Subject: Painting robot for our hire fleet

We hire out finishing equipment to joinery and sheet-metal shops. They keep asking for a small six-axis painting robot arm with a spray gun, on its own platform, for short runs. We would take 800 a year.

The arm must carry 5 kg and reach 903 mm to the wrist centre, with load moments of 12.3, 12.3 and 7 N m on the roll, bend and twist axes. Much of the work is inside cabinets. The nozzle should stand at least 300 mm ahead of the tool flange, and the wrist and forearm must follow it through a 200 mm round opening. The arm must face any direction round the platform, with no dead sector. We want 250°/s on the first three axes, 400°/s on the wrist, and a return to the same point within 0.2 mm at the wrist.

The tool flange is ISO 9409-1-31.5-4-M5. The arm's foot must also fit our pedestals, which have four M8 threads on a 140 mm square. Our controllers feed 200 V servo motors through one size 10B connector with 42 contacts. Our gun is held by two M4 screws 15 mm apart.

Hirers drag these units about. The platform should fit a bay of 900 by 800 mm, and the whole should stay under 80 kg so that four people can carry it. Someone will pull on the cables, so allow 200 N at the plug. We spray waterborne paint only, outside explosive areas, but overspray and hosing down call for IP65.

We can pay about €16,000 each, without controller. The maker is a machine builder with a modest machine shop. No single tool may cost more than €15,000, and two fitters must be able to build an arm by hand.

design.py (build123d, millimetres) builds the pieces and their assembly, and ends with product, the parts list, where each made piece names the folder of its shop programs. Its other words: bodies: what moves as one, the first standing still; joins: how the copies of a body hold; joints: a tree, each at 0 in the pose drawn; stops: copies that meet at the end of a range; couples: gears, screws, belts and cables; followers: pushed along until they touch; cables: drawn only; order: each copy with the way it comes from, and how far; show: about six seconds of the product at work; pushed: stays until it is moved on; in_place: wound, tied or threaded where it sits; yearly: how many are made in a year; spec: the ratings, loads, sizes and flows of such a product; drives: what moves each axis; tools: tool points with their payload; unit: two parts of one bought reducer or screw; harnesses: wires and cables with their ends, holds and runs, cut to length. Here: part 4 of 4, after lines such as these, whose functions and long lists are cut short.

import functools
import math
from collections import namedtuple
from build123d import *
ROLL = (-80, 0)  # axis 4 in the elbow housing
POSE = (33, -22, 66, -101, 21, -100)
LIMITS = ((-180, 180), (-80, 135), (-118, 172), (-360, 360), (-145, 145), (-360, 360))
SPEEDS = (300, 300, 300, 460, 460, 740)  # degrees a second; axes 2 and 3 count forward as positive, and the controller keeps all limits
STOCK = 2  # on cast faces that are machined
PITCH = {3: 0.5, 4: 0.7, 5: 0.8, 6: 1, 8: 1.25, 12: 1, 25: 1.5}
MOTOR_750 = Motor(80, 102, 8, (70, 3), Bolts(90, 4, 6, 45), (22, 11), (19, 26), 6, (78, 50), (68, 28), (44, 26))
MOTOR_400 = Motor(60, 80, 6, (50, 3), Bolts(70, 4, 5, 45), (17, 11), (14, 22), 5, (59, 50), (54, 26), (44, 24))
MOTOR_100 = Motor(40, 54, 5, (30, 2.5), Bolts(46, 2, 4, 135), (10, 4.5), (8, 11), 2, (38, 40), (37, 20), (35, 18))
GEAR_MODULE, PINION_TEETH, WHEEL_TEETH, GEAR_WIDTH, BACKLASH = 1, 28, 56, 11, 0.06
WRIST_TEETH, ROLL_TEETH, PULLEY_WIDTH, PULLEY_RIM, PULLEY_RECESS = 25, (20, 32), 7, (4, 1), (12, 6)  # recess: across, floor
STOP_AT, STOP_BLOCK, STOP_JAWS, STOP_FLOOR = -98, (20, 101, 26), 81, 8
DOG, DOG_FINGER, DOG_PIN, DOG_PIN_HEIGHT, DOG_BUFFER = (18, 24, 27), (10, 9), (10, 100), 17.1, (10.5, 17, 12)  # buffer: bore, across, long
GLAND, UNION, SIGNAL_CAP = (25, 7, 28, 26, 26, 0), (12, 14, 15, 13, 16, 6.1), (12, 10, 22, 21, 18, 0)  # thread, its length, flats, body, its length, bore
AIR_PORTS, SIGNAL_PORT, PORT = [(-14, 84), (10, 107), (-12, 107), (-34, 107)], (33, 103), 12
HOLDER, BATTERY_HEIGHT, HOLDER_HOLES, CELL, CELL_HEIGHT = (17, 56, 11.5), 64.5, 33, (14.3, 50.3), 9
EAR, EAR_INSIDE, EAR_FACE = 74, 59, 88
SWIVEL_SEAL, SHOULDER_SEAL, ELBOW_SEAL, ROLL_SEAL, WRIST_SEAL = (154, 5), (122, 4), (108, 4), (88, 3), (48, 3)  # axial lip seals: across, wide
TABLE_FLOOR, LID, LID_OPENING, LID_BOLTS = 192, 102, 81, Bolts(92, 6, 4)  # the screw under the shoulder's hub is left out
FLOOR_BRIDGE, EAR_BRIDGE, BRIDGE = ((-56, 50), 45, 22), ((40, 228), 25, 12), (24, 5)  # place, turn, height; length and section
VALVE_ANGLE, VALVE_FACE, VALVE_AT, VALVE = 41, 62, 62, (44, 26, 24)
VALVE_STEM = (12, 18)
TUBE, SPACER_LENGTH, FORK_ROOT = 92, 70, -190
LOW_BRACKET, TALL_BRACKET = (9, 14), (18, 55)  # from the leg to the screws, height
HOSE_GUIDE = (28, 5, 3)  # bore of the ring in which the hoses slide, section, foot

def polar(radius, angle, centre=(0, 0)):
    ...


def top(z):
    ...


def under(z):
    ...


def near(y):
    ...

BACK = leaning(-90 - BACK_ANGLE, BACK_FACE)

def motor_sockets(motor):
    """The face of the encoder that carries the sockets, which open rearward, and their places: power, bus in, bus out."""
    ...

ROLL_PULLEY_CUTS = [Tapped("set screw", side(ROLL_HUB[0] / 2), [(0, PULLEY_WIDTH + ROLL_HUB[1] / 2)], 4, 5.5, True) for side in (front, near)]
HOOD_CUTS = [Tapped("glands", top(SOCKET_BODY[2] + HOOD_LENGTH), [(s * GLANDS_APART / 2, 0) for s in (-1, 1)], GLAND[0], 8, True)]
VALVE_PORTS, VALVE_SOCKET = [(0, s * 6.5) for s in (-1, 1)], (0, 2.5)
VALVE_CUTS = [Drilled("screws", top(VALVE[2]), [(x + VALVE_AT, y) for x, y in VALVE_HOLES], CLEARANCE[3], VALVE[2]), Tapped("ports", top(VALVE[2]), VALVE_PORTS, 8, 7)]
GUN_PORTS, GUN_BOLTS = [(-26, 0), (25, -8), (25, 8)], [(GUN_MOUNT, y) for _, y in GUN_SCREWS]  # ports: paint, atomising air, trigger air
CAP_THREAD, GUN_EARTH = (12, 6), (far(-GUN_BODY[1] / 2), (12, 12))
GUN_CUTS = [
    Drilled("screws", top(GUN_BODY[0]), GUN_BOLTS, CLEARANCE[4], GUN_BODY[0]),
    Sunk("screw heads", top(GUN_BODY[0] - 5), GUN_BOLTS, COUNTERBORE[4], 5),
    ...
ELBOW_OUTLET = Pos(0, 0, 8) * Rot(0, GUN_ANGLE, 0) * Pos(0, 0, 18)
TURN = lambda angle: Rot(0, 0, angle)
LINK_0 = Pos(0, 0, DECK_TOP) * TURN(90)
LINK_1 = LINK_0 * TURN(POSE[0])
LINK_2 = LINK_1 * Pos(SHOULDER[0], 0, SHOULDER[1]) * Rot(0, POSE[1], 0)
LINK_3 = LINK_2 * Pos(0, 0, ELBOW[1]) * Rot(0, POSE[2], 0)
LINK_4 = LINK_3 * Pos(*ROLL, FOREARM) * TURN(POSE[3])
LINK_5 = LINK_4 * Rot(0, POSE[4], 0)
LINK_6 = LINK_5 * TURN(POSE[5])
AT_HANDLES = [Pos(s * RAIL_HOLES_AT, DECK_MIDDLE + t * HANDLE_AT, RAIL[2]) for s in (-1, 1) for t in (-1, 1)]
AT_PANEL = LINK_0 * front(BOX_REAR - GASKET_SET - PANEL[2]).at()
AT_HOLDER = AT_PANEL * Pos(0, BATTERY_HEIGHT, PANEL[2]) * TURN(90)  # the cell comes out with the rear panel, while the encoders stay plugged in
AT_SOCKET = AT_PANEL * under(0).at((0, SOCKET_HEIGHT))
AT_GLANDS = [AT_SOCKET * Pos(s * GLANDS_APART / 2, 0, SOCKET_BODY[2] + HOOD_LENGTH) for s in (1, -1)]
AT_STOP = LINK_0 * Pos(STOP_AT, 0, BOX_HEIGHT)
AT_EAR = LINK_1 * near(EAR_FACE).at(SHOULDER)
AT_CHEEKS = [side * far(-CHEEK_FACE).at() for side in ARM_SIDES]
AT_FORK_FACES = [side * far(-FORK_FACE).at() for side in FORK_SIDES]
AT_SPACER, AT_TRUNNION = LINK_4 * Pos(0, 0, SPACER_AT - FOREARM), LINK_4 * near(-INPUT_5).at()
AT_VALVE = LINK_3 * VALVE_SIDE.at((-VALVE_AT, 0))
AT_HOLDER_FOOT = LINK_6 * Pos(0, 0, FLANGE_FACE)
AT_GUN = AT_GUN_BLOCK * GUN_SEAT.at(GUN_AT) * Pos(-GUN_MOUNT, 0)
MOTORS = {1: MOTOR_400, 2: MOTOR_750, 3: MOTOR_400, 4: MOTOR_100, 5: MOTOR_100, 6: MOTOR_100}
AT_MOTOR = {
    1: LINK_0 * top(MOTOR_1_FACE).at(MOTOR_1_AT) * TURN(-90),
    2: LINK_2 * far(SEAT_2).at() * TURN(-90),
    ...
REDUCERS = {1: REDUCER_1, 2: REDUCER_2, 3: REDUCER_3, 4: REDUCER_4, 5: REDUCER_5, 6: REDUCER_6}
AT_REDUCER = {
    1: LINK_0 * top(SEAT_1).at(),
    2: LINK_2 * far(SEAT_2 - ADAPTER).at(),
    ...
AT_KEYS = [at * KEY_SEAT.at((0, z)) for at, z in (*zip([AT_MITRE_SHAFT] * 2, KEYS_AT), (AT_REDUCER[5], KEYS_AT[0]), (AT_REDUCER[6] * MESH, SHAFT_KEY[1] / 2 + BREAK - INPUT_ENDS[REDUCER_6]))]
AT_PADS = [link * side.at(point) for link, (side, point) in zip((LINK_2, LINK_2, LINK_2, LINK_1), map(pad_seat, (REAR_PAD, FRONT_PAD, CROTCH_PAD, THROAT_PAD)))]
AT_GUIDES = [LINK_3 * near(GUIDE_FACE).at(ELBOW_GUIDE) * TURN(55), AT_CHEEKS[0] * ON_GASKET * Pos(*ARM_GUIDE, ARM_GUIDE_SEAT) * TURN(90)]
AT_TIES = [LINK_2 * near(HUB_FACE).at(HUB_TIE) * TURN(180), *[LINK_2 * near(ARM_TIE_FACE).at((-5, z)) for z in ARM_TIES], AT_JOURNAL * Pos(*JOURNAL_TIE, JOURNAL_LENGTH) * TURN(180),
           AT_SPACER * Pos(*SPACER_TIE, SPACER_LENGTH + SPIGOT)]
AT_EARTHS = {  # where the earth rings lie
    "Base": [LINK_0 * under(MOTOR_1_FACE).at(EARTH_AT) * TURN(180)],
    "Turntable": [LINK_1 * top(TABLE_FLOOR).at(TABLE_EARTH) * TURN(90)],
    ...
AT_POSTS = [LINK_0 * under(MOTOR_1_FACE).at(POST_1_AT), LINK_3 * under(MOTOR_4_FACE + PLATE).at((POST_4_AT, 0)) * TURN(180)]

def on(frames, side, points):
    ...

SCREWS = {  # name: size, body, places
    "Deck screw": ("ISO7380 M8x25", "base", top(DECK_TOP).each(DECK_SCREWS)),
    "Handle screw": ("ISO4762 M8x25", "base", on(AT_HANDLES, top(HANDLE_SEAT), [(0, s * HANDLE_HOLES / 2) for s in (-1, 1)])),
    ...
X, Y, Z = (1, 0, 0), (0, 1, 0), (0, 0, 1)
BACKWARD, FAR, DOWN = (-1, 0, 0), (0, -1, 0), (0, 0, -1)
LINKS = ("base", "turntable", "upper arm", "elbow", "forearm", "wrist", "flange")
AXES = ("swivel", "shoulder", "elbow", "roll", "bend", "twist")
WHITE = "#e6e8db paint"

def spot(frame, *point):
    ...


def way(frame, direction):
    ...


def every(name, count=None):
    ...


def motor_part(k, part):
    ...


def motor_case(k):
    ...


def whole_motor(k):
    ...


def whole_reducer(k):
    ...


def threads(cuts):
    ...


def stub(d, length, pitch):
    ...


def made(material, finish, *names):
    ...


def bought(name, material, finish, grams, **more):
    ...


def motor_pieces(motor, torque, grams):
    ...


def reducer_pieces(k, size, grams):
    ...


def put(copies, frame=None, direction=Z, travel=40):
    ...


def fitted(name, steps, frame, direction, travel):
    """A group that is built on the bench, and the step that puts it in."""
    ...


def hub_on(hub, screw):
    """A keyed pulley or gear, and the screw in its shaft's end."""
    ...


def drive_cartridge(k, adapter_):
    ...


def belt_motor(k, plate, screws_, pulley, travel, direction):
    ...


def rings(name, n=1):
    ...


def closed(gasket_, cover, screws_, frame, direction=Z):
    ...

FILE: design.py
def hinge(name, on_, moves, frame, axis, **more):
    return {"name": name, "type": "hinge", "on": on_, "moves": moves, "at": spot(frame, 0, 0), "axis": way(frame, axis), **more}


def wire_end(copy, by, frame, out=Z, **more):
    return {"on": copy, "by": by, "at": spot(frame, 0, 0), "out": way(frame, out), "row": way(frame, X), **more}


def motor_plugs(k, *names):
    side, *places = motor_sockets(MOTORS[k])
    return {f"{name} {k}": wire_end(motor_part(k, "encoder"), by, AT_MOTOR[k] * side.at(at), keyed=f"sleeve marked {name} {k}")
            for name, by, at in zip(("motor", "in", "out"), ("Nano-Fit 2x3", "JST GH 6", "JST GH 6"), places) if name in names}


def earth_ring(name, n=1):
    """A blue ring terminal, which takes two AWG18 wires; it is closed when its screw goes in."""
    screw = f"{name} earth screw-{n}"
    return wire_end(screw, "ring M4", AT_EARTHS[name][n - 1], X, row=way(AT_EARTHS[name][n - 1], Z), mm2=2.5, after=screw)


def held(frame, point, along, tie=None):
    return {**({"tie": tie} if tie else {}), "at": spot(frame, *point), "along": way(frame, along)}


def led(frame, *points):
    return [spot(frame, *point) for point in points]


def coil(frame, radii, angles, heights):
    """Points along a spiral about Z; each of the three goes from its first value to its second."""
    count = round(abs(angles[1] - angles[0]) / 45)
    rows = [[first + (last - first) * k / count for first, last in (radii, angles, heights)] for k in range(count + 1)]
    return led(frame, *[(*polar(radius, angle), z) for radius, angle, z in rows])


def flex(size, colour):
    return f"AWG{size} PTFE flex 600 V {colour}"


def motor_wires(k, sources, plug):
    """Phases, earth and brake."""
    size, amps = {MOTOR_750: (20, 4.1), MOTOR_400: (22, 2.6), MOTOR_100: (24, 0.9)}[MOTORS[k]]
    cores = [(f"U{k}", flex(size, "red"), amps), (f"V{k}", flex(size, "white"), amps), (f"W{k}", flex(size, "black"), amps),
             ("PE", flex(size, "green-yellow"), 0), (f"BRAKE{k}", flex(26, "yellow"), 0.35), ("0V", flex(26, "grey"), 0.35)]
    return [[net, source, f"{plug}.{pin}", kind, load] for pin, (source, (net, kind, load)) in enumerate(zip(sources, cores), 1)]


def bus_supply(links):
    return [[net, f"{start}.{pin}", f"{end}.{pin}", flex(26, colour), load] for _, start, end, amps in links
            for net, pin, colour, load in (("+5V", 1, "red", amps), ("GND", 2, "black", amps), ("VBAT", 5, "orange", 0.001))]


def bus_pairs(links):
    return [{"kind": "2x0.08 screened twisted pair robot cable 600 V", "d": 2.2, "from": start, "to": end,
             "cores": [[f"{bus}+", "3", "3", "blue", 0.02], [f"{bus}-", "4", "4", "white", 0.02], ["SCREEN", "6", "6", "screen", 0]]} for bus, start, end, _ in links]


def earth_wires(*ends):
    return [["PE", start, end, flex(18, "green-yellow")] for start, end in zip(ends, ends[1:])]


def later(step, places):
    """Ends or holds that are plugged or closed at a later step than their harness is laid."""
    return {name: {**place, "after": step} for name, place in places.items()}


def braided(*via):
    return {"via": list(via), "cover": "braid"}


def loose_line(name, kind, d, start, run, end, holds=None):
    """One cable or hose outside the arm."""
    return {"name": name, "ends": {"a": start, "b": end}, "holds": holds or {}, "runs": [["a", *run, "b"]], "cables": [{"kind": kind, "d": d, "from": "a", "to": "b"}]}


def on_floor(y, z):
    """From here a line goes on along the floor, to the controller or to the paint and air supply."""
    return {"by": "open", "at": [-900, y, z], "out": [1, 0.25, 0]}


# Supplies, all from the controller's cabinet through the main socket, and fused there; its stop button drops the drives' contactor and the brakes.
#   200 V three-phase from six servo amplifiers: motors 1 and 3, 2.6 A; motor 2, 4.1 A; motors 4 to 6, 0.9 A; with earth and brake on pins 1 to 30
#   24 V 2.1 A from six brake outputs, back on pins 31 to 33; 24 V 0.05 A from one output to the trigger valve, pins 34 and 35
#   5 V 0.6 A and two serial buses with their screen to the encoder board, pins 36 to 42; 3.6 V from the backup cell, behind a diode and 100 ohms
#   each bus, a screened twisted pair, runs from encoder to encoder (1, 2, 3 and 4, 5, 6); the controller and the last encoder end it with 120 ohms
#   earth from the socket's leading contact to a screw on base, turntable, upper arm, elbow and fork in turn; the gun's own earth wire runs with its hoses
#   air at 6 bar from the lowest union to the trigger valve, which lifts the gun's needle while it is on and vents through its silencer when off
CONTACTS = {str(n + 1): spot(AT_SOCKET, 8 * (n % 7 - 3), 5 * (n // 7 - 2.5), 12) for n in range(42)} | {"PE": spot(AT_SOCKET, 29, 0, 12)}
AT_UNION = AT_PANEL * under(0).at(AIR_PORTS[0])
LOW_EYE, TALL_EYE = LOW_BRACKET[1] - 3, TALL_BRACKET[1] - 3
ABOUT_2, ABOUT_3 = LINK_2 * Rot(90, 0, 0), LINK_3 * Rot(90, 0, 0)
ARM_BUSES = [("A", "board 1", "in 1", 0.3), ("A", "out 1", "in 2", 0.2), ("A", "out 2", "in 3", 0.1), ("B", "board 2", "in 4", 0.3)]
FOREARM_BUSES = [("B", "out 4", "in 5", 0.2), ("B", "out 5", "in 6", 0.1)]
AT_PARTINGS = {k: LINK_3 * Pos(x, -7.5, -18) for k, x in ((5, -38), (6, -50))}  # the forearm's plug pairs, under the elbow cover
# The harness crosses each axis in a braided coil, which winds up and opens as the axis turns, and is tied to the links on both sides.
ARM_HARNESS = {
    "name": "Arm",
    "after": "Swivel sleeve-1",
    "ends": {
        "main": wire_end("Main socket-1", "ferrule", AT_SOCKET * Pos(0, 0, 12), DOWN, pins=CONTACTS, amps=10),  # crimp contacts that latch in the insert
        **{f"{name} earth": earth_ring(name) for name in ("Base", "Turntable", "Arm", "Elbow")},
        "air in": wire_end("Air union-1", "fitting", AT_UNION * Pos(0, 0, -UNION[1]), DOWN),
        **{f"board {n}": {"board": "Encoder board-1", "ref": f"J{n}", "keyed": f"sleeve marked J{n}"} for n in (1, 2, 3)},
        **motor_plugs(1, "motor", "in", "out"),
        **later("Arm tie screw-1", motor_plugs(2, "motor", "in", "out")),
        **later("Elbow tie screw-1", {
            **motor_plugs(3, "motor", "in"), **motor_plugs(4, "motor", "in"),
            "valve": wire_end("Trigger valve-1", "JST GH 2", AT_VALVE * Pos(*VALVE_SOCKET, -VALVE_STEM[1]), DOWN),
            "air out": wire_end("Trigger valve-1", "fitting", AT_VALVE * Pos(0, -VALVE_SOCKET[1], -VALVE_STEM[1]), DOWN)}),
        **later("Spacer tie screw-2", {f"parting {k}": wire_end("Elbow housing-1", "Nano-Fit 2x3", at, DOWN, mates=f"Forearm.parting {k}", keyed=f"sleeve marked {k}") for k, at in AT_PARTINGS.items()}),
    },
    "holds": {
        "rear": held(LINK_0, (-84, 0, 46), X),
        "hub": held(LINK_0, (-42, 0, 38), X),
        "base post": held(AT_POSTS[0], (6.5, 0, TALL_EYE), DOWN, "Cable post-1"),
        "floor": held(LINK_1 * top(TABLE_FLOOR + STOCK).at(FLOOR_BRIDGE[0]) * TURN(FLOOR_BRIDGE[1]), (0, -8.5, FLOOR_BRIDGE[2] - 3), X, "Turntable-1"),
        "ear": held(LINK_1 * near(EAR_INSIDE + 6).at(EAR_BRIDGE[0]) * TURN(-EAR_BRIDGE[1]), (0, 8.5, EAR_BRIDGE[2] - 3), X, "Turntable-1"),
        **later("Arm tie screw-1", {
            "axis 2": held(AT_TIES[0], (6, 0, LOW_EYE), Y, "Tie bracket-1"),
            **{f"arm {n}": held(AT_TIES[n], (6, 0, LOW_EYE), FAR, f"Tie bracket-{n + 1}") for n in (1, 2)}}),
        **later("Elbow tie screw-1", {"axis 3": held(AT_TIES[3], (6, 0, LOW_EYE), Y, "Tie bracket-4")}),
        "housing": held(LINK_3, (-52, 24, 14), (-1, -0.8, 0)),
    },
    "runs": [
        ["main", 46, "rear", 45, "hub", 45, "base post"],
        ["rear", 100, "Base earth"], ["floor", 60, "Turntable earth"], ["arm 1", 42, "Arm earth"], ["housing", 95, "Elbow earth"],
        ["rear", 50, "board 3"], ["air in", 110, "hub"], ["hub", 40, "board 1"], ["hub", 40, "board 2"],
        ["hub", 80, "motor 1"], ["hub", 85, "in 1"], ["hub", 85, "out 1"],
        braided("base post", 600, *led(LINK_1, (0, 0, 110), (0, 0, 195)), *coil(LINK_1, (24, 62), (-45, -540), (216, 209)), "floor"),
        ["floor", 110, "ear"],
        braided("ear", 340, *coil(ABOUT_2, (46, 30), (-80, 315), (-78, -68)), "axis 2"),
        *[["axis 2", length, *led(LINK_2, (16, 78, 24), (-6, 87, 12)), end] for length, end in ((95, "motor 2"), (90, "in 2"), (92, "out 2"))],
        braided("axis 2", 250, *led(LINK_2, (22, 62, 30), (8, 52, 43), (0, 32, 70), (0, 36, 125), (0, 60, 160)), "arm 1", 72, "arm 2"),
        braided("arm 2", 335, *coil(ABOUT_3, (48, 22), (45, 405), (-79, -85)), "axis 3"),
        ["axis 3", 88, *led(LINK_3, (-24, 78, 14), (-31, 62, 8), (-35, 44, 10)), "housing"], ["axis 3", 36, "motor 3"], ["axis 3", 36, "in 3"],
        ["housing", 80, "motor 4"], ["housing", 80, "in 4"], ["housing", 75, "valve"], ["housing", 80, "air out"], ["housing", 65, "parting 5"], ["housing", 60, "parting 6"],
    ],
    "wires": [
        *[wire for k in MOTORS for wire in motor_wires(k, [f"main.{pin}" for pin in (*range(5 * k - 4, 5 * k + 1), 31 + (k - 1) // 2)], f"{'parting' if k in AT_PARTINGS else 'motor'} {k}")],
        ["TRIGGER", "main.34", "valve.1", flex(26, "violet"), 0.05], ["0V", "main.35", "valve.2", flex(26, "grey"), 0.05],
        ["+5V", "main.36", "board 3.1", flex(24, "red"), 0.6], ["GND", "main.37", "board 3.2", flex(24, "black"), 0.6],
        *bus_supply(ARM_BUSES),
        *earth_wires("main.PE", "Base earth.1", "Turntable earth.1", "Arm earth.1", "Elbow earth.1"),
    ],
    "cables": [
        {"kind": "blue PU hose 3x2", "d": 3, "from": "air in", "to": "air out"},
        {"kind": "4x0.14 screened twisted pair cable 600 V", "d": 3, "from": "main", "to": "board 3", "cores": [
            [net, str(35 + pin), str(pin), colour, 0.02] for pin, (net, colour) in enumerate(zip(("A+", "A-", "B+", "B-", "SCREEN"), ("blue", "white", "green", "grey", "screen")), 3)]},
        *bus_pairs(ARM_BUSES),
    ],
}
FOREARM_HARNESS = {
    "name": "Forearm",
    "after": "Spacer tie screw-2",
    "ends": {
        **{f"parting {k}": wire_end("Elbow housing-1", "Nano-Fit 2x3", at, mates=f"Arm.parting {k}", keyed=f"sleeve marked {k}") for k, at in AT_PARTINGS.items()},
        **motor_plugs(4, "out"), **motor_plugs(5, "motor", "in", "out"), **motor_plugs(6, "motor", "in"),
        "Elbow earth": earth_ring("Elbow", 2), "Fork earth": earth_ring("Fork"),
    },
    "holds": {
        "elbow post": held(AT_POSTS[1], (4.5, 0, TALL_EYE), DOWN, "Cable post-2"),
        "root": held(AT_TIES[4], (4, 0, LOW_EYE), Z, "Tie bracket-5"),
        "wrist": held(LINK_4, (-8, 0, FORK_ROOT + 34), (0.5, 0, 1)),
    },
    "runs": [
        ["elbow post", 65, "parting 5"], ["elbow post", 60, "parting 6"], ["elbow post", 85, "out 4"], ["elbow post", 80, "Elbow earth"],
        braided("elbow post", 760, *led(LINK_3, (*ROLL, 80), (*ROLL, 160)), *coil(AT_SPACER, (27, 27), (-1080, 135), (22, 54)), "root"),
        ["root", 24, "wrist"],
        ["wrist", 78, "motor 5"], ["wrist", 100, "in 5"], ["wrist", 105, "out 5"], ["wrist", 85, "motor 6"], ["wrist", 105, "in 6"], ["wrist", 130, "Fork earth"],
    ],
    "wires": [
        *[wire for k in AT_PARTINGS for wire in motor_wires(k, [f"parting {k}.{pin}" for pin in range(1, 7)], f"motor {k}")],
        *bus_supply(FOREARM_BUSES),
        *earth_wires("Elbow earth.1", "Fork earth.1"),
    ],
    "cables": bus_pairs(FOREARM_BUSES),
}
BATTERY_LEAD = {
    "name": "Battery lead",
    "after": "@rear panel",  # the lead comes on the holder, and is plugged into the board just before the bottom plate shuts
    "ends": {"holder": wire_end("Battery holder-1", "lead", AT_HOLDER * near(HOLDER[1] / 2).at((0, CELL_HEIGHT)), pitch=2), "board": {"board": "Encoder board-1", "ref": "J4"}},
    "runs": [["holder", 125, "board"]],
    "wires": [["CELL", "holder.1", "board.1", "AWG26 red", 0.001], ["GND", "holder.2", "board.2", "AWG26 black", 0.001]],
}
FLOOR_LOOP, OFF_THE_DECK = [(0, -330, 180), (-10, -400, 100), (-80, -420, 25), (-170, -410, 12), (-265, -380, 70), (-305, -345, 150)], [(-400, -160, 235), (-430, 10, 155), (-520, 190, 35), (-680, 315, 17)]
CONTROLLER_CABLES = [
    loose_line(f"{name} cable", f"black flexible {name.lower()} cable, ready-made", 15, wire_end(f"Cable gland-{n + 1}", "lead", AT_GLANDS[n] * Pos(0, 0, GLAND[4])),
               [700 + 20 * s, *led(Pos(s * 9, -s * 5), *FLOOR_LOOP), "handle", 1000 + 10 * s, *led(Pos(0, 0, s * 8), *OFF_THE_DECK)], on_floor(310 + s * 8, 8),
               {"handle": held(AT_HANDLES[0], at, (-0.5, 0.6, 0.6), "Handle-1")})
    for n, (name, s, at) in enumerate((("Motor", -1, (19.5, -22, 58.5)), ("Signal", 1, (19.5, -42, 58.5))))]
PAINT_INLET, ATOMISER_INLET, NEEDLE_INLET = (wire_end(copy, "fitting", at * ELBOW_OUTLET) for copy, at in zip((*every("Gun elbow", 2), "Trigger elbow-1"), on(AT_GUN, under(0), GUN_PORTS)))
OVER_FOREARM = [(58, -10, 63), (62, -25, -17), (48, -55, -110), (-25, -62, -217)]
GUIDE_EYE = HOSE_GUIDE[2] + sum(HOSE_GUIDE[:2]) / 2
THROUGH_GUIDES = [*led(AT_GUIDES[0], (-12, 0, GUIDE_EYE), (12, 0, GUIDE_EYE + 6)), *led(LINK_2, (10, 110, 400)), *led(AT_GUIDES[1], (15, 0, GUIDE_EYE), (-15, 0, GUIDE_EYE))]
SPARE_LOOP = [[-900, 365, 9], [-1110, 420, 9], [-1120, 580, 9], [-980, 660, 9]]  # slack on the floor, which the arm draws on as it reaches out
GUN_HOSES = {
    "name": "Gun hoses",
    "ends": {"paint": PAINT_INLET, "atomiser": ATOMISER_INLET, "earth": earth_ring("Gun"), "supply": {"by": "open", "at": [-880, 660, 8], "out": [-1, 0, 0]}},
    "holds": {"lance": held(LINK_6, (12, -4, 170), DOWN, "Lance-1")},
    "runs": [
        ["paint", 202, "lance"], ["atomiser", 160, "lance"], ["earth", 200, "lance"],
        {"via": ["lance", 2740, *led(LINK_4, *OVER_FOREARM), *THROUGH_GUIDES, *led(LINK_1, (93, 124, 374), (147, 130, 238), (214, 150, 153)),
                 [-368, 100, 222], [-490, 250, 70], [-680, 395, 9], *SPARE_LOOP, "supply"], "cover": "ties"},
    ],
    "wires": [["PE", "supply.1", "earth.1", "AWG14 flex green-yellow"]],
    "cables": [{"kind": kind, "d": 8, "from": "supply", "to": end} for end, kind in (("paint", "blue PA hose 8x6"), ("atomiser", "blue PU hose 8x5"))],
}
TRIGGER_HOSE = loose_line(
    "Trigger hose", "blue PU hose 4x2.5", 4, NEEDLE_INLET,
    [150, "lance", 975, *led(LINK_4 * Pos(6, -8), *OVER_FOREARM), *led(AT_GUIDES[0], (-12, 8, GUIDE_EYE), (12, 11, GUIDE_EYE + 3), (65, 40, GUIDE_EYE + 26)),
     *led(LINK_1, (-65, 110, 680), (0, 108, 622), (70, 80, 625), (82, 25, 670))],
    wire_end("Valve fitting-1", "fitting", AT_VALVE * Pos(*VALVE_PORTS[1], VALVE[2]) * ELBOW_OUTLET), {"lance": held(LINK_6, (5, 6.5, 180), DOWN, "Lance-1")})
AIR_SUPPLY = loose_line(
    "Air supply", "blue PU hose 6x4", 6, wire_end("Air union-1", "fitting", AT_UNION * Pos(0, 0, UNION[4])),
    [1440, [0, -170, 254], [-60, -180, 268], [-140, -135, 365], [-200, -70, 425], [-225, 25, 405], [-255, 82, 323], [-368, 88, 218], [-500, 240, 66], [-680, 380, 5]], on_floor(350, 3))
SPARE_TUBE = {"d": 4, "finish": "blue plastic", "through": [["base", at, along] for at, along in (  # its free end lies on the deck beside the base
    ([-96, -42, 173], [-0.8, 0.2, 0.5]), ([-167, -25, 265], [-0.45, 0.2, 0.85]), ([-205, 12, 392], [-0.8, 0.6, 0]), ([-250, 26, 338], [-0.6, 0.35, -0.7]),
    ([-368, 116, 226], [-0.6, 0.4, -0.65]),
    ([-485, 268, 66], [-0.6, 0.65, -0.45]), ([-680, 410, 3], [-0.95, 0.2, 0]), ([-900, 384, 2], [-1, -0.25, 0]))]}
HARNESSES = [ARM_HARNESS, FOREARM_HARNESS, BATTERY_LEAD, *CONTROLLER_CABLES, GUN_HOSES, TRIGGER_HOSE, AIR_SUPPLY]
STROKES = ((-78, 15, 31, 65, -80, -25), (16, 20, 25, 138, -83, -139), (15, 24, 52, 132, -108, -120), (-76, 19, 57, 72, -106, -43), (-33, 25, 5, 101, 45, -80), (0, 0, 0, 0, 0, 0))
SHOW = [{"move": dict(zip(AXES, stroke)), "seconds": seconds} for stroke, seconds in zip(STROKES, (1, 1.4, 0.5, 1.4, 1.1, 1))]

AXIS_LINES = ((AT_REDUCER[1], Z), (LINK_2, Y), (LINK_3, Y), (AT_REDUCER[4], Z), (LINK_5, Y), (AT_REDUCER[6], Z))
TORQUES = ((95, 280), (137, 333), (63, 137), (14, 34), (15, 29), (7, 18))  # rated and peak: the lower of motor x ratio x 0.75 and the reducer's rating
# At top speed the motors turn 5000, 5000, 4000, 6130, 6130 and 6170 rpm; reducer 2 is then 4% over a stock unit's limit with grease, and is ordered for it.
DOG_TRAVEL = (STOP_JAWS - DOG[1]) / 2 - DOG_BUFFER[2]
SPRAY_GUN = "automatic air spray gun, 1.0 mm nozzle, air-piloted needle, 6 bar"
MAIN_SOCKET = "heavy-duty bulkhead socket, size 10B, 42 contacts 10 A 250 V and earth, two locking levers"

product = {
    "name": "Six-axis painting robot arm",
    "yearly": 800,
    "pieces": {
        **made("aluminium A356", WHITE, "Base", "Turntable", "Shoulder cover", "Upper arm", "Arm cover", "Elbow housing", "Elbow cover", "Forearm spacer", "Fork", "Fork cover", "Wrist body"),
        **made("aluminium 6061-T6", WHITE, "Shoulder drive plate", "Nose cap", "Turntable lid"),
        **made("aluminium 6061-T6", "aluminium", "Elbow drive plate", "Shoulder motor adapter", "Elbow motor adapter", "Elbow journal", "Lance holder"),
        **made("aluminium 6061-T6", "black anodised aluminium", "Gun block"),
        **made("case-hardening steel 16MnCr5", "steel", "Swivel wheel", "Swivel pinion"),
        **made("steel C45", "steel", "Mitre shaft"),
        **made("steel C45", "nickel", "Tool flange", "Stop dog"),
        **made("steel C45", "blackened steel", "Stop block"),
        **made("steel DC01", "zinc steel", "Bottom plate"),
        **made("steel DC01", "black paint", "Tie bracket", "Cable post"),  # thick nylon powder keeps their edges off the wires; only the ties pass their eyes
        **made("mild steel S235", "zinc steel", "Roll motor plate", "Wrist motor plate"),
        **made("mild steel S235", "black paint", "Rear panel"),
        **made("mild steel S235", "#7d7a75 paint", "Rail"),
        **made("mild steel S235", "#a09a90 paint", "Deck"),
        **made("alloy steel 42CrMo4", "nickel", "Lance"),
        **made("aluminium 6061-T6", "dark grey anodised aluminium", "Swivel sleeve", "Roll sleeve", "Wrist trunnion"),
        **made("rubber NBR", "light grey rubber", "Panel gasket", "Lid gasket", "Shoulder gasket", "Arm gasket", "Fork gasket"),
        **made("foam", "light grey rubber", "Bottom gasket", "Elbow gasket"),  # closed-cell nitrile sponge, self-adhesive on one side
        **made("FR4", "green", "Encoder board"),
        **motor_pieces(MOTOR_750, 2.39, (1350, 520, 560, 90)),
        **motor_pieces(MOTOR_400, 1.27, (800, 280, 360, 80)),
        **motor_pieces(MOTOR_100, 0.32, (270, 80, 140, 45)),
        **reducer_pieces(1, "32, hollow", (1900, 800, 550)),
        **reducer_pieces(2, "32, long cup", (1650, 950, 500)),
        **reducer_pieces(3, "25, long cup", (880, 470, 260)),
        **reducer_pieces(4, "17, hollow", (420, 160, 150)),
        **reducer_pieces(5, "17, flat", (175, 75, 85)),
        **reducer_pieces(6, "14", (245, 70, 55)),
        "Mitre gear": bought("mitre bevel gear, module 1, 20 teeth, bore 8 H7 with keyway, hardened", "steel", "blackened steel", 14),
        "Small pulley": bought(f"toothed pulley HTD 3M, {WRIST_TEETH} teeth, two flanges, bore 8 H7 with keyway", "aluminium", "aluminium", 9),
        "Roll motor pulley": bought(f"toothed pulley HTD 3M, {ROLL_TEETH[0]} teeth, two flanges, bore 8 H7 with keyway", "aluminium", "aluminium", 6),
        "Roll pulley": bought(f"toothed pulley HTD 3M, {ROLL_TEETH[1]} teeth, with hub, bore 22 H7", "steel", "blackened steel", 42, threads=threads(ROLL_PULLEY_CUTS)),
        "Hub screw": bought("button head screw M3 x 6 with captive washer 11 x 1", "steel", "zinc steel", 1.2, threads=stub(3, 5, PITCH[3])),
        "Key": bought("parallel key DIN 6885 A 2 x 2 x 6", "steel", "steel", 0.2),
        "Mitre shim": bought("shim ring 8 x 10 x 0.5", "steel", "steel", 0.1),
        "Bearing spacer": bought("spacer sleeve 8 x 10 x 10", "steel", "steel", 2),
        "Roll belt": bought("toothed belt HTD 147-3M-6", "rubber CR", "black rubber", 3),
        "Wrist belt": bought("toothed belt HTD 285-3M-6", "rubber CR", "black rubber", 5),
        **{f"{name} bearing {part} ring": {"bought": f"BEARING {size}"} for name, size in (("Input", 688), ("Wrist", 6805)) for part in ("outer", "inner")},  # both are 2RS
        "Sleeve seal": bought("shaft seal 24 x 30 x 4", "rubber NBR", "black rubber", 2),
        **{f"Elbow bearing {part} ring": bought("deep groove ball bearing 6816-2RS, 80 x 100 x 10", "steel", "steel", grams) for part, grams in (("outer", 95), ("inner", 55))},
        **{f"{name} seal": bought(f"axial lip seal {across} x {across - 6} x {wide}", "rubber NBR", "black rubber", grams) for name, (across, wide), grams in (
            ("Swivel", SWIVEL_SEAL, 19), ("Shoulder", SHOULDER_SEAL, 14), ("Elbow", ELBOW_SEAL, 11), ("Roll", ROLL_SEAL, 6), ("Wrist", WRIST_SEAL, 3))},
        "Flange seal": bought("shaft seal 37 x 41 x 2", "rubber NBR", "black rubber", 1),
        "Nose gasket": bought("flat sealing ring 52 x 56 x 1", "rubber NBR", "light grey rubber", 0.5),
        "Stop pad": bought("polyurethane buffer 20 x 10 with M4 stud", "TPU", "#b5802a plastic", 7, threads=stub(4, 8, PITCH[4])),
        "Dog buffer": bought("hollow polyurethane buffer 17 x 10.5 x 12, 90 Shore A", "TPU", "black rubber", 2),
        "Hose guide": bought("hose guide ring, bore 28, with M5 stud, nylon-coated", "steel", "black plastic", 15, threads=stub(5, 7, PITCH[5])),
        "Blanking plug": bought("push-in blanking plug 10", "rubber EPDM", "white rubber", 0.3),
        "End washer": bought("washer DIN 440 5.5 x 18 x 2", "steel", "zinc steel", 4),
        "Standoff": {"bought": "STANDOFF M3x8"},
        "Dog pin": {"bought": "ISO2338 10x100"},
        "Stop dowel": {"bought": "ISO2338 8x16"},
        "Plate pin": {"bought": "ISO2338 4x10"},
        "Tool pin": {"bought": "ISO2338 5x10"},
        "Rail nut": {"bought": "ISO4032 M8", "finish": "zinc steel"},
        "Port nut": {"bought": "ISO4035 M12x1"},
        "Battery holder": bought("battery holder for one AA cell, with leads", "PP", "black plastic", 6),
        "Backup cell": bought("lithium primary cell ER14505 3.6 V 2.4 Ah", "steel", "#5a3f9c plastic", 18),
        "Main socket": bought(MAIN_SOCKET, "aluminium", "#8b8d90 paint", 170),
        "Socket lever": bought(MAIN_SOCKET, "PA6", "black plastic", 10),
        "Main plug hood": bought("heavy-duty plug, size 10B, 42 contacts, hood with two M25 entries", "aluminium", "#a6a8ac paint", 230, threads=threads(HOOD_CUTS)),
        "Cable gland": bought("cable gland M25 x 1.5 for 11 to 17 mm", "brass", "nickel", 55, threads=stub(*GLAND[:2], PITCH[25])),
        "Air union": bought("push-in bulkhead union M12 x 1, 6 mm tube outside, 3 mm inside, with sealing washer", "brass", "nickel", 16, threads=stub(*UNION[:2], 1)),
        "Union plug": bought("blanking plug for a 6 mm push-in fitting", "PP", "black plastic", 1),
        "Option port cap": bought("screw cap M12 x 1 for the sensor harness port", "aluminium", "#4d4a2e paint", 14, threads=stub(*SIGNAL_CAP[:2], 1)),
        "Trigger valve": bought("solenoid air valve 3/2, normally closed, 7 bar, 24 V 1 W, supply and plug from below, with base gasket", "aluminium", "black plastic", 65, threads=threads(VALVE_CUTS)),
        "Valve fitting": bought("45 degree push-in fitting M8 for 4 mm tube", "brass", "#1d3f9e plastic", 9, threads=stub(8, 6, PITCH[8])),
        "Exhaust silencer": bought("sintered exhaust silencer M8", "brass", "brass", 6, threads=stub(8, 6, PITCH[8])),
        "Gun body": bought(SPRAY_GUN, "aluminium", "#b8843a paint", 230, threads=threads(GUN_CUTS)),
        "Gun piston cap": bought(SPRAY_GUN, "aluminium", "black paint", 70, threads=stub(*CAP_THREAD, PITCH[12])),
        "Gun air cap": bought(SPRAY_GUN, "aluminium", "aluminium", 30, threads=stub(*CAP_THREAD, PITCH[12])),
        "Gun elbow": bought("45 degree swivel hose fitting M8 for 8 mm tube", "stainless steel 316", "stainless steel", 12, threads=stub(8, 6, PITCH[8])),
        "Trigger elbow": bought("45 degree swivel hose fitting M8 for 4 mm tube", "brass", "nickel", 10, threads=stub(8, 6, PITCH[8])),
        "Handle": bought("bridge handle, holes 150 apart", "PA6-GF30", "black plastic", 95),
        **{name: {"bought": size, "finish": WHITE if "grease" in name else "zinc steel"} for name, (size, _, _) in SCREWS.items()},
    },
    "bodies": {body: copies + [copy for name in SCREWS if SCREWS[name][1] == body for copy in every(name)] for body, copies in {
        "base": ["Base-1"],
        "turntable": ["Turntable-1", "Reducer 1 flexspline-1", "Reducer 2 flexspline-1", "Swivel sleeve-1", "Lid gasket-1", "Turntable lid-1", "Shoulder gasket-1", "Shoulder cover-1",
                      "Shoulder drive plate-1", "Plate pin-1", "Swivel seal-1", *every("Shoulder seal", 2), "Stop pad-4"],
        "upper arm": ["Upper arm-1", "Reducer 2 housing-1", "Reducer 3 flexspline-1", "Shoulder motor adapter-1", *motor_case(2), *every("Arm gasket", 2), *every("Arm cover", 2),
                      *every("Stop pad", 3), *every("Tie bracket", 3), "Elbow drive plate-1", "Plate pin-2", *every("Elbow seal", 2), "Elbow bearing outer ring-1", "Hose guide-2"],
        "elbow": ["Elbow housing-1", "Elbow cover-1", "Reducer 3 housing-1", "Reducer 4 housing-1", "Elbow motor adapter-1", *motor_case(3), *motor_case(4), "Roll motor plate-1",
                  "Roll belt-1", "Tie bracket-4", "Cable post-2", "Trigger valve-1", "Valve fitting-1", "Exhaust silencer-1", "Elbow gasket-1", "Elbow journal-1",
                  "Elbow bearing inner ring-1", "Hose guide-1"],
        "forearm": ["Forearm spacer-1", "Fork-1", "Reducer 4 flexspline-1", "Reducer 5 housing-1", "Roll sleeve-1", "Tie bracket-5", *motor_case(5), *motor_case(6), *every("Wrist motor plate", 2),
                    *every("Blanking plug", 4), *every("Fork gasket", 2), *every("Fork cover", 2), "Wrist belt-1", "Wrist belt-2", "Wrist trunnion-1",
                    *every("Input bearing outer ring", 2), "Wrist bearing inner ring-1", "Roll seal-1", "Plate pin-3"],
        "wrist": ["Wrist body-1", "Reducer 5 flexspline-1", "Reducer 6 housing-1", "Nose cap-1", "Wrist bearing outer ring-1", *every("Wrist seal", 2), "Nose gasket-1", "Flange seal-1"],
        "flange": ["Tool flange-1", "Reducer 6 flexspline-1", "Tool pin-1", "Lance holder-1", "Lance-1", "Gun block-1", "Gun body-1", "Gun piston cap-1", "Gun air cap-1",
                   *every("Gun elbow", 2), "Trigger elbow-1"],
        "rotor 1": [motor_part(1, "rotor"), "Swivel pinion-1", "End washer-1", "Shaft end screw-1"],
        "input 1": ["Reducer 1 wave generator-1", "Swivel wheel-1"],
        **{f"rotor {k}": [motor_part(k, "rotor"), f"Reducer {k} wave generator-1", f"Shaft end screw-{k}"] for k in (2, 3)},
        **{f"rotor {k}": [motor_part(k, "rotor"), pulley, f"Hub screw-{k - 3}"] for k, pulley in zip((4, 5, 6), ("Roll motor pulley-1", *every("Small pulley", 2)))},
        "input 4": ["Reducer 4 wave generator-1", "Roll pulley-1"],
        "input 5": ["Reducer 5 wave generator-1", "Small pulley-4", "Key-3", "Hub screw-5"],
        "mitre shaft": ["Mitre shaft-1", "Mitre gear-1", "Mitre shim-1", "Hub screw-6", "Small pulley-3", "Hub screw-4", *every("Key", 2), "Bearing spacer-1", *every("Input bearing inner ring", 2)],
        "input 6": ["Reducer 6 wave generator-1", "Mitre gear-2", "Mitre shim-2", "Key-4", "Hub screw-7"],
        "dog": ["Stop dog-1", *every("Dog buffer", 2)],
    }.items()},
    "joins": [
        *[[copy, "Bottom plate-1", "press"] for copy in every("Standoff", 4)],
        *[[copy, "Fork-1", "press"] for copy in every("Blanking plug", 4)],
        ["Input bearing outer ring-2", "Wrist trunnion-1", "press"], *[[copy, "Mitre shaft-1", "press"] for copy in every("Input bearing inner ring", 2)],
        ["Wrist bearing inner ring-1", "Wrist trunnion-1", "press"], ["Elbow bearing inner ring-1", "Elbow journal-1", "press"],  # their outer rings float
        ["Elbow gasket-1", "Elbow housing-1", "glue"], ["Bottom gasket-1", "Base-1", "glue"], *[[copy, "Stop dog-1", "glue"] for copy in every("Dog buffer", 2)],
        ["Swivel sleeve-1", "Turntable-1", "press"], ["Roll sleeve-1", "Forearm spacer-1", "press"],
        # the seals' cases are sold 0.2 over their seats, and drawn at their nominal size
        *[[copy, seat, "press"] for name, count, seat in (("Sleeve", 1, "Base-1"), ("Swivel", 1, "Turntable-1"), ("Shoulder", 2, "Turntable-1"), ("Elbow", 2, "Upper arm-1"),
                                                          ("Roll", 1, "Forearm spacer-1"), ("Wrist", 2, "Wrist body-1"), ("Flange", 1, "Nose cap-1")) for copy in every(f"{name} seal", count)],
        *[[copy, seat, "press"] for copy, seat in zip(every("Plate pin", 3), ("Turntable-1", "Upper arm-1", "Forearm spacer-1"))],
        ["Dog pin-1", "Stop block-1", "press"], ["Tool pin-1", "Lance holder-1", "press"], *[[copy, "Base-1", "press"] for copy in every("Stop dowel", 2)],
        ["Backup cell-1", "Battery holder-1", "snap"],
        *[["Main plug hood-1", lever, "snap"] for lever in every("Socket lever", 2)],  # the levers swing over the hood's pins and stop past centre
        *[[f"Union plug-{k}", f"Air union-{k + 1}", "press"] for k in (1, 2, 3)],  # held by the union's collet and sealed by its O-ring
    ],
    "joints": [
        *[hinge(name, LINKS[k], LINKS[k + 1], *AXIS_LINES[k], range=[limit - POSE[k] for limit in LIMITS[k]]) for k, name in enumerate(AXES)],
        *[hinge(f"rotor {k}", link, f"rotor {k}", AT_MOTOR[k], Z) for k, link in zip(MOTORS, ("base", "upper arm", "elbow", "elbow", "forearm", "forearm"))],
        *[hinge(f"input {k}", LINKS[k - 1], f"input {k}", AT_REDUCER[k], DOWN if k == 5 else Z) for k in (1, 4, 5, 6)],
        hinge("mitre shaft", "wrist", "mitre shaft", AT_TRUNNION, DOWN),  # it runs in the forearm's trunnion; its angle is counted from the wrist, as the mitre pair sees it
        {"name": "dog", "type": "slide", "on": "base", "moves": "dog", "at": spot(AT_STOP, 0, 0, DOG_PIN_HEIGHT), "axis": way(AT_STOP, Y), "range": [-DOG_TRAVEL, DOG_TRAVEL]},
    ],
    "stops": [{"joint": "dog", "at": s * DOG_TRAVEL, "between": [copy, "Stop block-1"]} for s, copy in zip((1, -1), every("Dog buffer", 2))],
    "followers": [{"joint": "dog", "between": ["Stop dog-1", "Turntable-1"], "pushed": True}],
    "couples": [
        *[{"follows": f"{'rotor' if k in (2, 3) else 'input'} {k}", "drive": AXES[k - 1], "ratio": -REDUCERS[k].ratio, "between": whole_reducer(k)[:0:-1], "unit": True} for k in REDUCERS],
        {"follows": "rotor 1", "drive": "input 1", "ratio": -WHEEL_TEETH / PINION_TEETH, "between": ["Swivel pinion-1", "Swivel wheel-1"]},
        {"follows": "rotor 4", "drive": "input 4", "between": ["Roll motor pulley-1", "Roll pulley-1"], "belt": "Roll belt-1"},
        {"follows": "rotor 5", "drive": "input 5", "between": ["Small pulley-1", "Small pulley-4"], "belt": "Wrist belt-1"},
        {"follows": "mitre shaft", "drive": "input 6", "ratio": -1, "between": ["Mitre gear-1", "Mitre gear-2"]},
        {"follows": "rotor 6", "drive": "mitre shaft", "between": ["Small pulley-2", "Small pulley-3"], "belt": "Wrist belt-2"},  # the controller adds the angle of axis 5
    ],
    "drives": [{"joint": name, "by": [motor_part(k + 1, "stator"), motor_part(k + 1, "rotor")], "rated": TORQUES[k][0], "peak": TORQUES[k][1], "speed": SPEEDS[k], "brake": True,
                **({"with": "bend"} if name == "twist" else {})} for k, name in enumerate(AXES)],
    "tools": [{"on": "Tool flange-1", "at": spot(AT_HOLDER_FOOT, 0, 0), "payload_kg": 5}],
    "harnesses": HARNESSES,
    "cables": [SPARE_TUBE],  # an unused air tube that is connected to nothing
    "order": [
        # The deck lies on trestles until the base is wired and shut from below. The harness is then threaded on, tied and plugged link by link.
        put("Deck-1"),
        *fitted("base", [
            put("Base-1"), put("Sleeve seal-1", LINK_0, Z, 60),
            *fitted("motor 1", [put(whole_motor(1)), put("Swivel pinion-1", LINK_0), put("End washer-1", LINK_0), put("Shaft end screw-1", LINK_0)], LINK_0, DOWN, 150),
            put("Motor 1 screw", LINK_0, DOWN, 130), put("Cable post-1", LINK_0, DOWN, 120), put("Base post screw", LINK_0, DOWN, 120),
            *fitted("reducer 1", [put(whole_reducer(1)), put("Swivel wheel-1", LINK_0, DOWN), put("Wheel screw", LINK_0, DOWN)], LINK_0, Z, 60), put("Reducer 1 screw", LINK_0, Z, 60),
            put("Base grease plug-1", LINK_0, X), put("Base grease plug-2", LINK_0, FAR),
            put(every("Stop dowel", 2), LINK_0), put("Stop block-1", LINK_0), put("Stop screw", LINK_0),
            *fitted("dog", [put("Stop dog-1"), put("Dog buffer-1", LINK_0, Y), put("Dog buffer-2", LINK_0, FAR)], LINK_0, Z, 40), put("Dog pin-1", LINK_0, Y, 110),
        ], LINK_0, Z, 40),
        put("Foot bolt", LINK_0),
        *fitted("turntable", [put("Turntable-1"), put("Swivel seal-1", LINK_1, DOWN), put("Shoulder seal-1", LINK_1, FAR), put("Shoulder seal-2", LINK_1, Y),
                              put("Plate pin-1", LINK_1, FAR), put("Stop pad-4", AT_PADS[3])], LINK_1, Z, 40),
        put("Output 1 screw", LINK_1, Z, 80), put("Swivel sleeve-1", LINK_1, Z, 140), put("Base earth screw", LINK_0, DOWN, 140), put("Turntable earth screw", LINK_1, Z, 80),
        *closed("Lid gasket-1", "Turntable lid-1", "Lid screw", LINK_1),
        put("Panel gasket-1", LINK_0, BACKWARD),
        *fitted("rear panel", [put("Rear panel-1"), put(["Main socket-1", *every("Socket lever", 2)], AT_SOCKET), put("Socket screw", AT_SOCKET, Z, 12),
                               put([*every("Air union", 4), "Option port cap-1"], AT_SOCKET), put(every("Port nut", 5), AT_PANEL), put(every("Union plug", 3), AT_SOCKET),
                               put("Battery holder-1", AT_PANEL), put("Holder screw", AT_PANEL), put("Backup cell-1", AT_PANEL)], LINK_0, BACKWARD, 40),
        put("Panel screw", LINK_0, BACKWARD),
        put("Bottom gasket-1", LINK_0, DOWN),
        *fitted("bottom plate", [put("Bottom plate-1"), put(every("Standoff", 4), LINK_0, DOWN), put("Encoder board-1", LINK_0), put("Board screw", LINK_0)], LINK_0, DOWN, 40),
        put("Bottom screw", LINK_0, DOWN),
        put(every("Rail", 2), LINK_0, DOWN), put("Deck screw", LINK_0), put(every("Handle", 4), LINK_0), put("Handle screw", LINK_0, Z, 70), put(every("Rail nut", 14), LINK_0, DOWN),
        *fitted("upper arm", [put("Upper arm-1"), *[put(copy, at) for copy, at in zip(every("Stop pad", 3), AT_PADS)], put("Elbow seal-1", LINK_2, FAR), put("Elbow seal-2", LINK_2, Y),
                              put("Plate pin-2", LINK_2, FAR)], LINK_1, Z, 150),
        *drive_cartridge(2, "Shoulder motor adapter-1"),
        put("Shoulder drive plate-1", LINK_2, FAR), put("Output 2 screw", LINK_2, FAR), put("Shoulder plate screw", LINK_2, FAR),
        put(every("Tie bracket", 3), LINK_2, Y), put("Arm tie screw", LINK_2, Y), put("Arm earth screw", LINK_2, Y),
        *fitted("elbow", [
            put("Elbow housing-1"),
            *fitted("reducer 4", [put(whole_reducer(4)), put("Roll pulley-1", LINK_3, DOWN, 20), put("Pulley set screw-1", LINK_3, X, 15), put("Pulley set screw-2", LINK_3, Y, 15)], LINK_3, Z, 80),
            put("Reducer 4 screw", LINK_3),
            *belt_motor(4, "Roll motor plate-1", "Motor 4 screw", "Roll motor pulley-1", 120, DOWN), {"put": ["Roll belt-1"], "in_place": "threaded"}, put("Roll plate screw", LINK_3, DOWN),
            put("Cable post-2", LINK_3, DOWN, 150), put("Elbow post screw", LINK_3, DOWN, 150),
            put("Trigger valve-1", AT_VALVE), put("Valve screw", AT_VALVE), put("Exhaust silencer-1", AT_VALVE), put("Valve fitting-1", AT_VALVE),
        ], LINK_2, Z, 160),
        *drive_cartridge(3, "Elbow motor adapter-1"),
        put("Elbow drive plate-1", LINK_2, FAR), put("Output 3 screw", LINK_2, FAR), put("Elbow plate screw", LINK_2, FAR),
        put("Elbow journal-1", LINK_2, Y), put("Journal screw", LINK_2, Y), put(rings("Elbow"), LINK_2, Y), put("Tie bracket-4", LINK_2, Y), put("Elbow tie screw", LINK_2, Y),
        *fitted("spacer", [put("Forearm spacer-1"), put("Roll seal-1", LINK_4, DOWN), put("Plate pin-3", LINK_4)], LINK_4, Z, 40),
        put("Output 4 screw", LINK_4, Z, 90), put("Roll sleeve-1", LINK_4, Z, 150), put("Tie bracket-5", LINK_4), put("Spacer tie screw", LINK_4),
        put("Elbow earth screw", LINK_3, DOWN, 170),
        put("Fork-1", LINK_4), put("Fork screw", LINK_4, Z, 130), put(every("Blanking plug", 4), LINK_4), put("Fork earth screw", LINK_4, FAR),
        *fitted("wrist", [put("Wrist body-1"), put("Wrist grease plug-1", LINK_5, X), put("Wrist grease plug-2", LINK_5, BACKWARD), put("Wrist seal-2", LINK_5, Y)], LINK_4, Z, 90),

        put(whole_reducer(5), LINK_4, Y), put(every("Cheek screw")[:8], LINK_4, Y), put("Output 5 screw", LINK_4, FAR, 80), put("Wrist seal-1", LINK_4, FAR),
        *fitted("reducer 6", [put(whole_reducer(6)), put("Mitre shim-2", LINK_5, DOWN, 20), put("Key-4", AT_KEYS[3], Z, 10), *hub_on("Mitre gear-2", 7)], LINK_5, Z, 50),
        put("Nose gasket-1", LINK_5), *fitted("nose cap", [put("Nose cap-1"), put("Flange seal-1", LINK_5, DOWN)], LINK_5, Z, 40),
        put("Reducer 6 screw", LINK_5), put("Tool flange-1", LINK_5), put("Output 6 screw", LINK_5),
        put("Key-3", AT_KEYS[2], Z, 10), *hub_on("Small pulley-4", 5),
        *fitted("trunnion", [
            put("Wrist trunnion-1"), put(rings("Wrist"), LINK_4, Y), put(rings("Input", 2), LINK_4, Y), put("Bearing spacer-1", LINK_4, FAR), put(rings("Input"), LINK_4, FAR),
            put("Mitre shaft-1", LINK_4, FAR), put("Mitre shim-1", LINK_4, Y), put(every("Key", 2), LINK_5, X, 10), *hub_on("Mitre gear-1", 6), *hub_on("Small pulley-3", 4),
        ], LINK_4, FAR, 50),
        put(every("Cheek screw")[8:], LINK_4, FAR),
        *[step for n, belt in enumerate(("Wrist belt-1", "Wrist belt-2")) for step in (
            *belt_motor(5 + n, f"Wrist motor plate-{n + 1}", every("Wrist motor screw")[2 * n:2 * n + 2], f"Small pulley-{n + 1}", 90, Z),
            {"put": [belt], "in_place": "threaded"}, put(every("Wrist plate screw")[2 * n:2 * n + 2], AT_FORK_FACES[n]))],
        *closed("Shoulder gasket-1", "Shoulder cover-1", "Shoulder cover screw", AT_EAR),
        *[step for n in (0, 1) for step in closed(f"Arm gasket-{n + 1}", f"Arm cover-{n + 1}", every("Arm cover screw")[9 * n:9 * n + 9], AT_CHEEKS[n])],
        put("Elbow gasket-1", LINK_3 * BACK.at(), Z, 70), put("Elbow cover-1", LINK_3 * BACK.at(), Z, 70), put(every("Elbow cover screw")[:3], LINK_3, Y, 12), put(every("Elbow cover screw")[3:], LINK_3, FAR, 12),
        *[step for n in (0, 1) for step in closed(f"Fork gasket-{n + 1}", f"Fork cover-{n + 1}", [*every("Fork cover screw")[5 * n:5 * n + 5], f"Fork tip screw-{n + 1}"], AT_FORK_FACES[n])],
        put(every("Hose guide", 2), LINK_2, Y),
        *fitted("lance holder", [put("Lance holder-1"), put("Tool pin-1", LINK_6, DOWN)], LINK_6, Z, 40),
        put("Tool screw", LINK_6), put("Lance-1", LINK_6), put(every("Lance set screw")[:2], LINK_6, BACKWARD, 15),
        *fitted("gun", [put(["Gun body-1", "Gun piston cap-1", "Gun air cap-1"]), put([*every("Gun elbow", 2), "Trigger elbow-1"], AT_GUN, DOWN), put("Gun block-1", LINK_6, DOWN, 60), put("Gun screw", AT_GUN)], LINK_6, Z, 40),
        put(every("Lance set screw")[2:], LINK_6, BACKWARD, 15), put("Gun earth screw", AT_GUN, FAR),
        *fitted("main plug", [put("Main plug hood-1"), put(every("Cable gland", 2), AT_SOCKET)], AT_SOCKET, Z, 40),
    ],
    "show": SHOW,
    # Four M12 anchors through the rails' lower flanges hold the platform to the floor, each with under 0.5 kN at the drives' peak torque; they belong to the site, as does the guard.
    "spec": {
        "grams": 72000,  # the arm's 37 kg, and an estimated 35 kg of platform, lance and gun
        "mates": [["Tool flange-1", "PCD 31.5"]],
        "volts": 200,
        "ip": 65,
        "loads": [{"on": "Tool flange-1", "newtons": 49, "way": list(DOWN), "at": spot(AT_HOLDER_FOOT, 0, 0)},
                  *[{"joint": name, "newton_metres": moment} for name, moment in zip(AXES[3:], (12.3, 12.3, 7))]],
    },
}
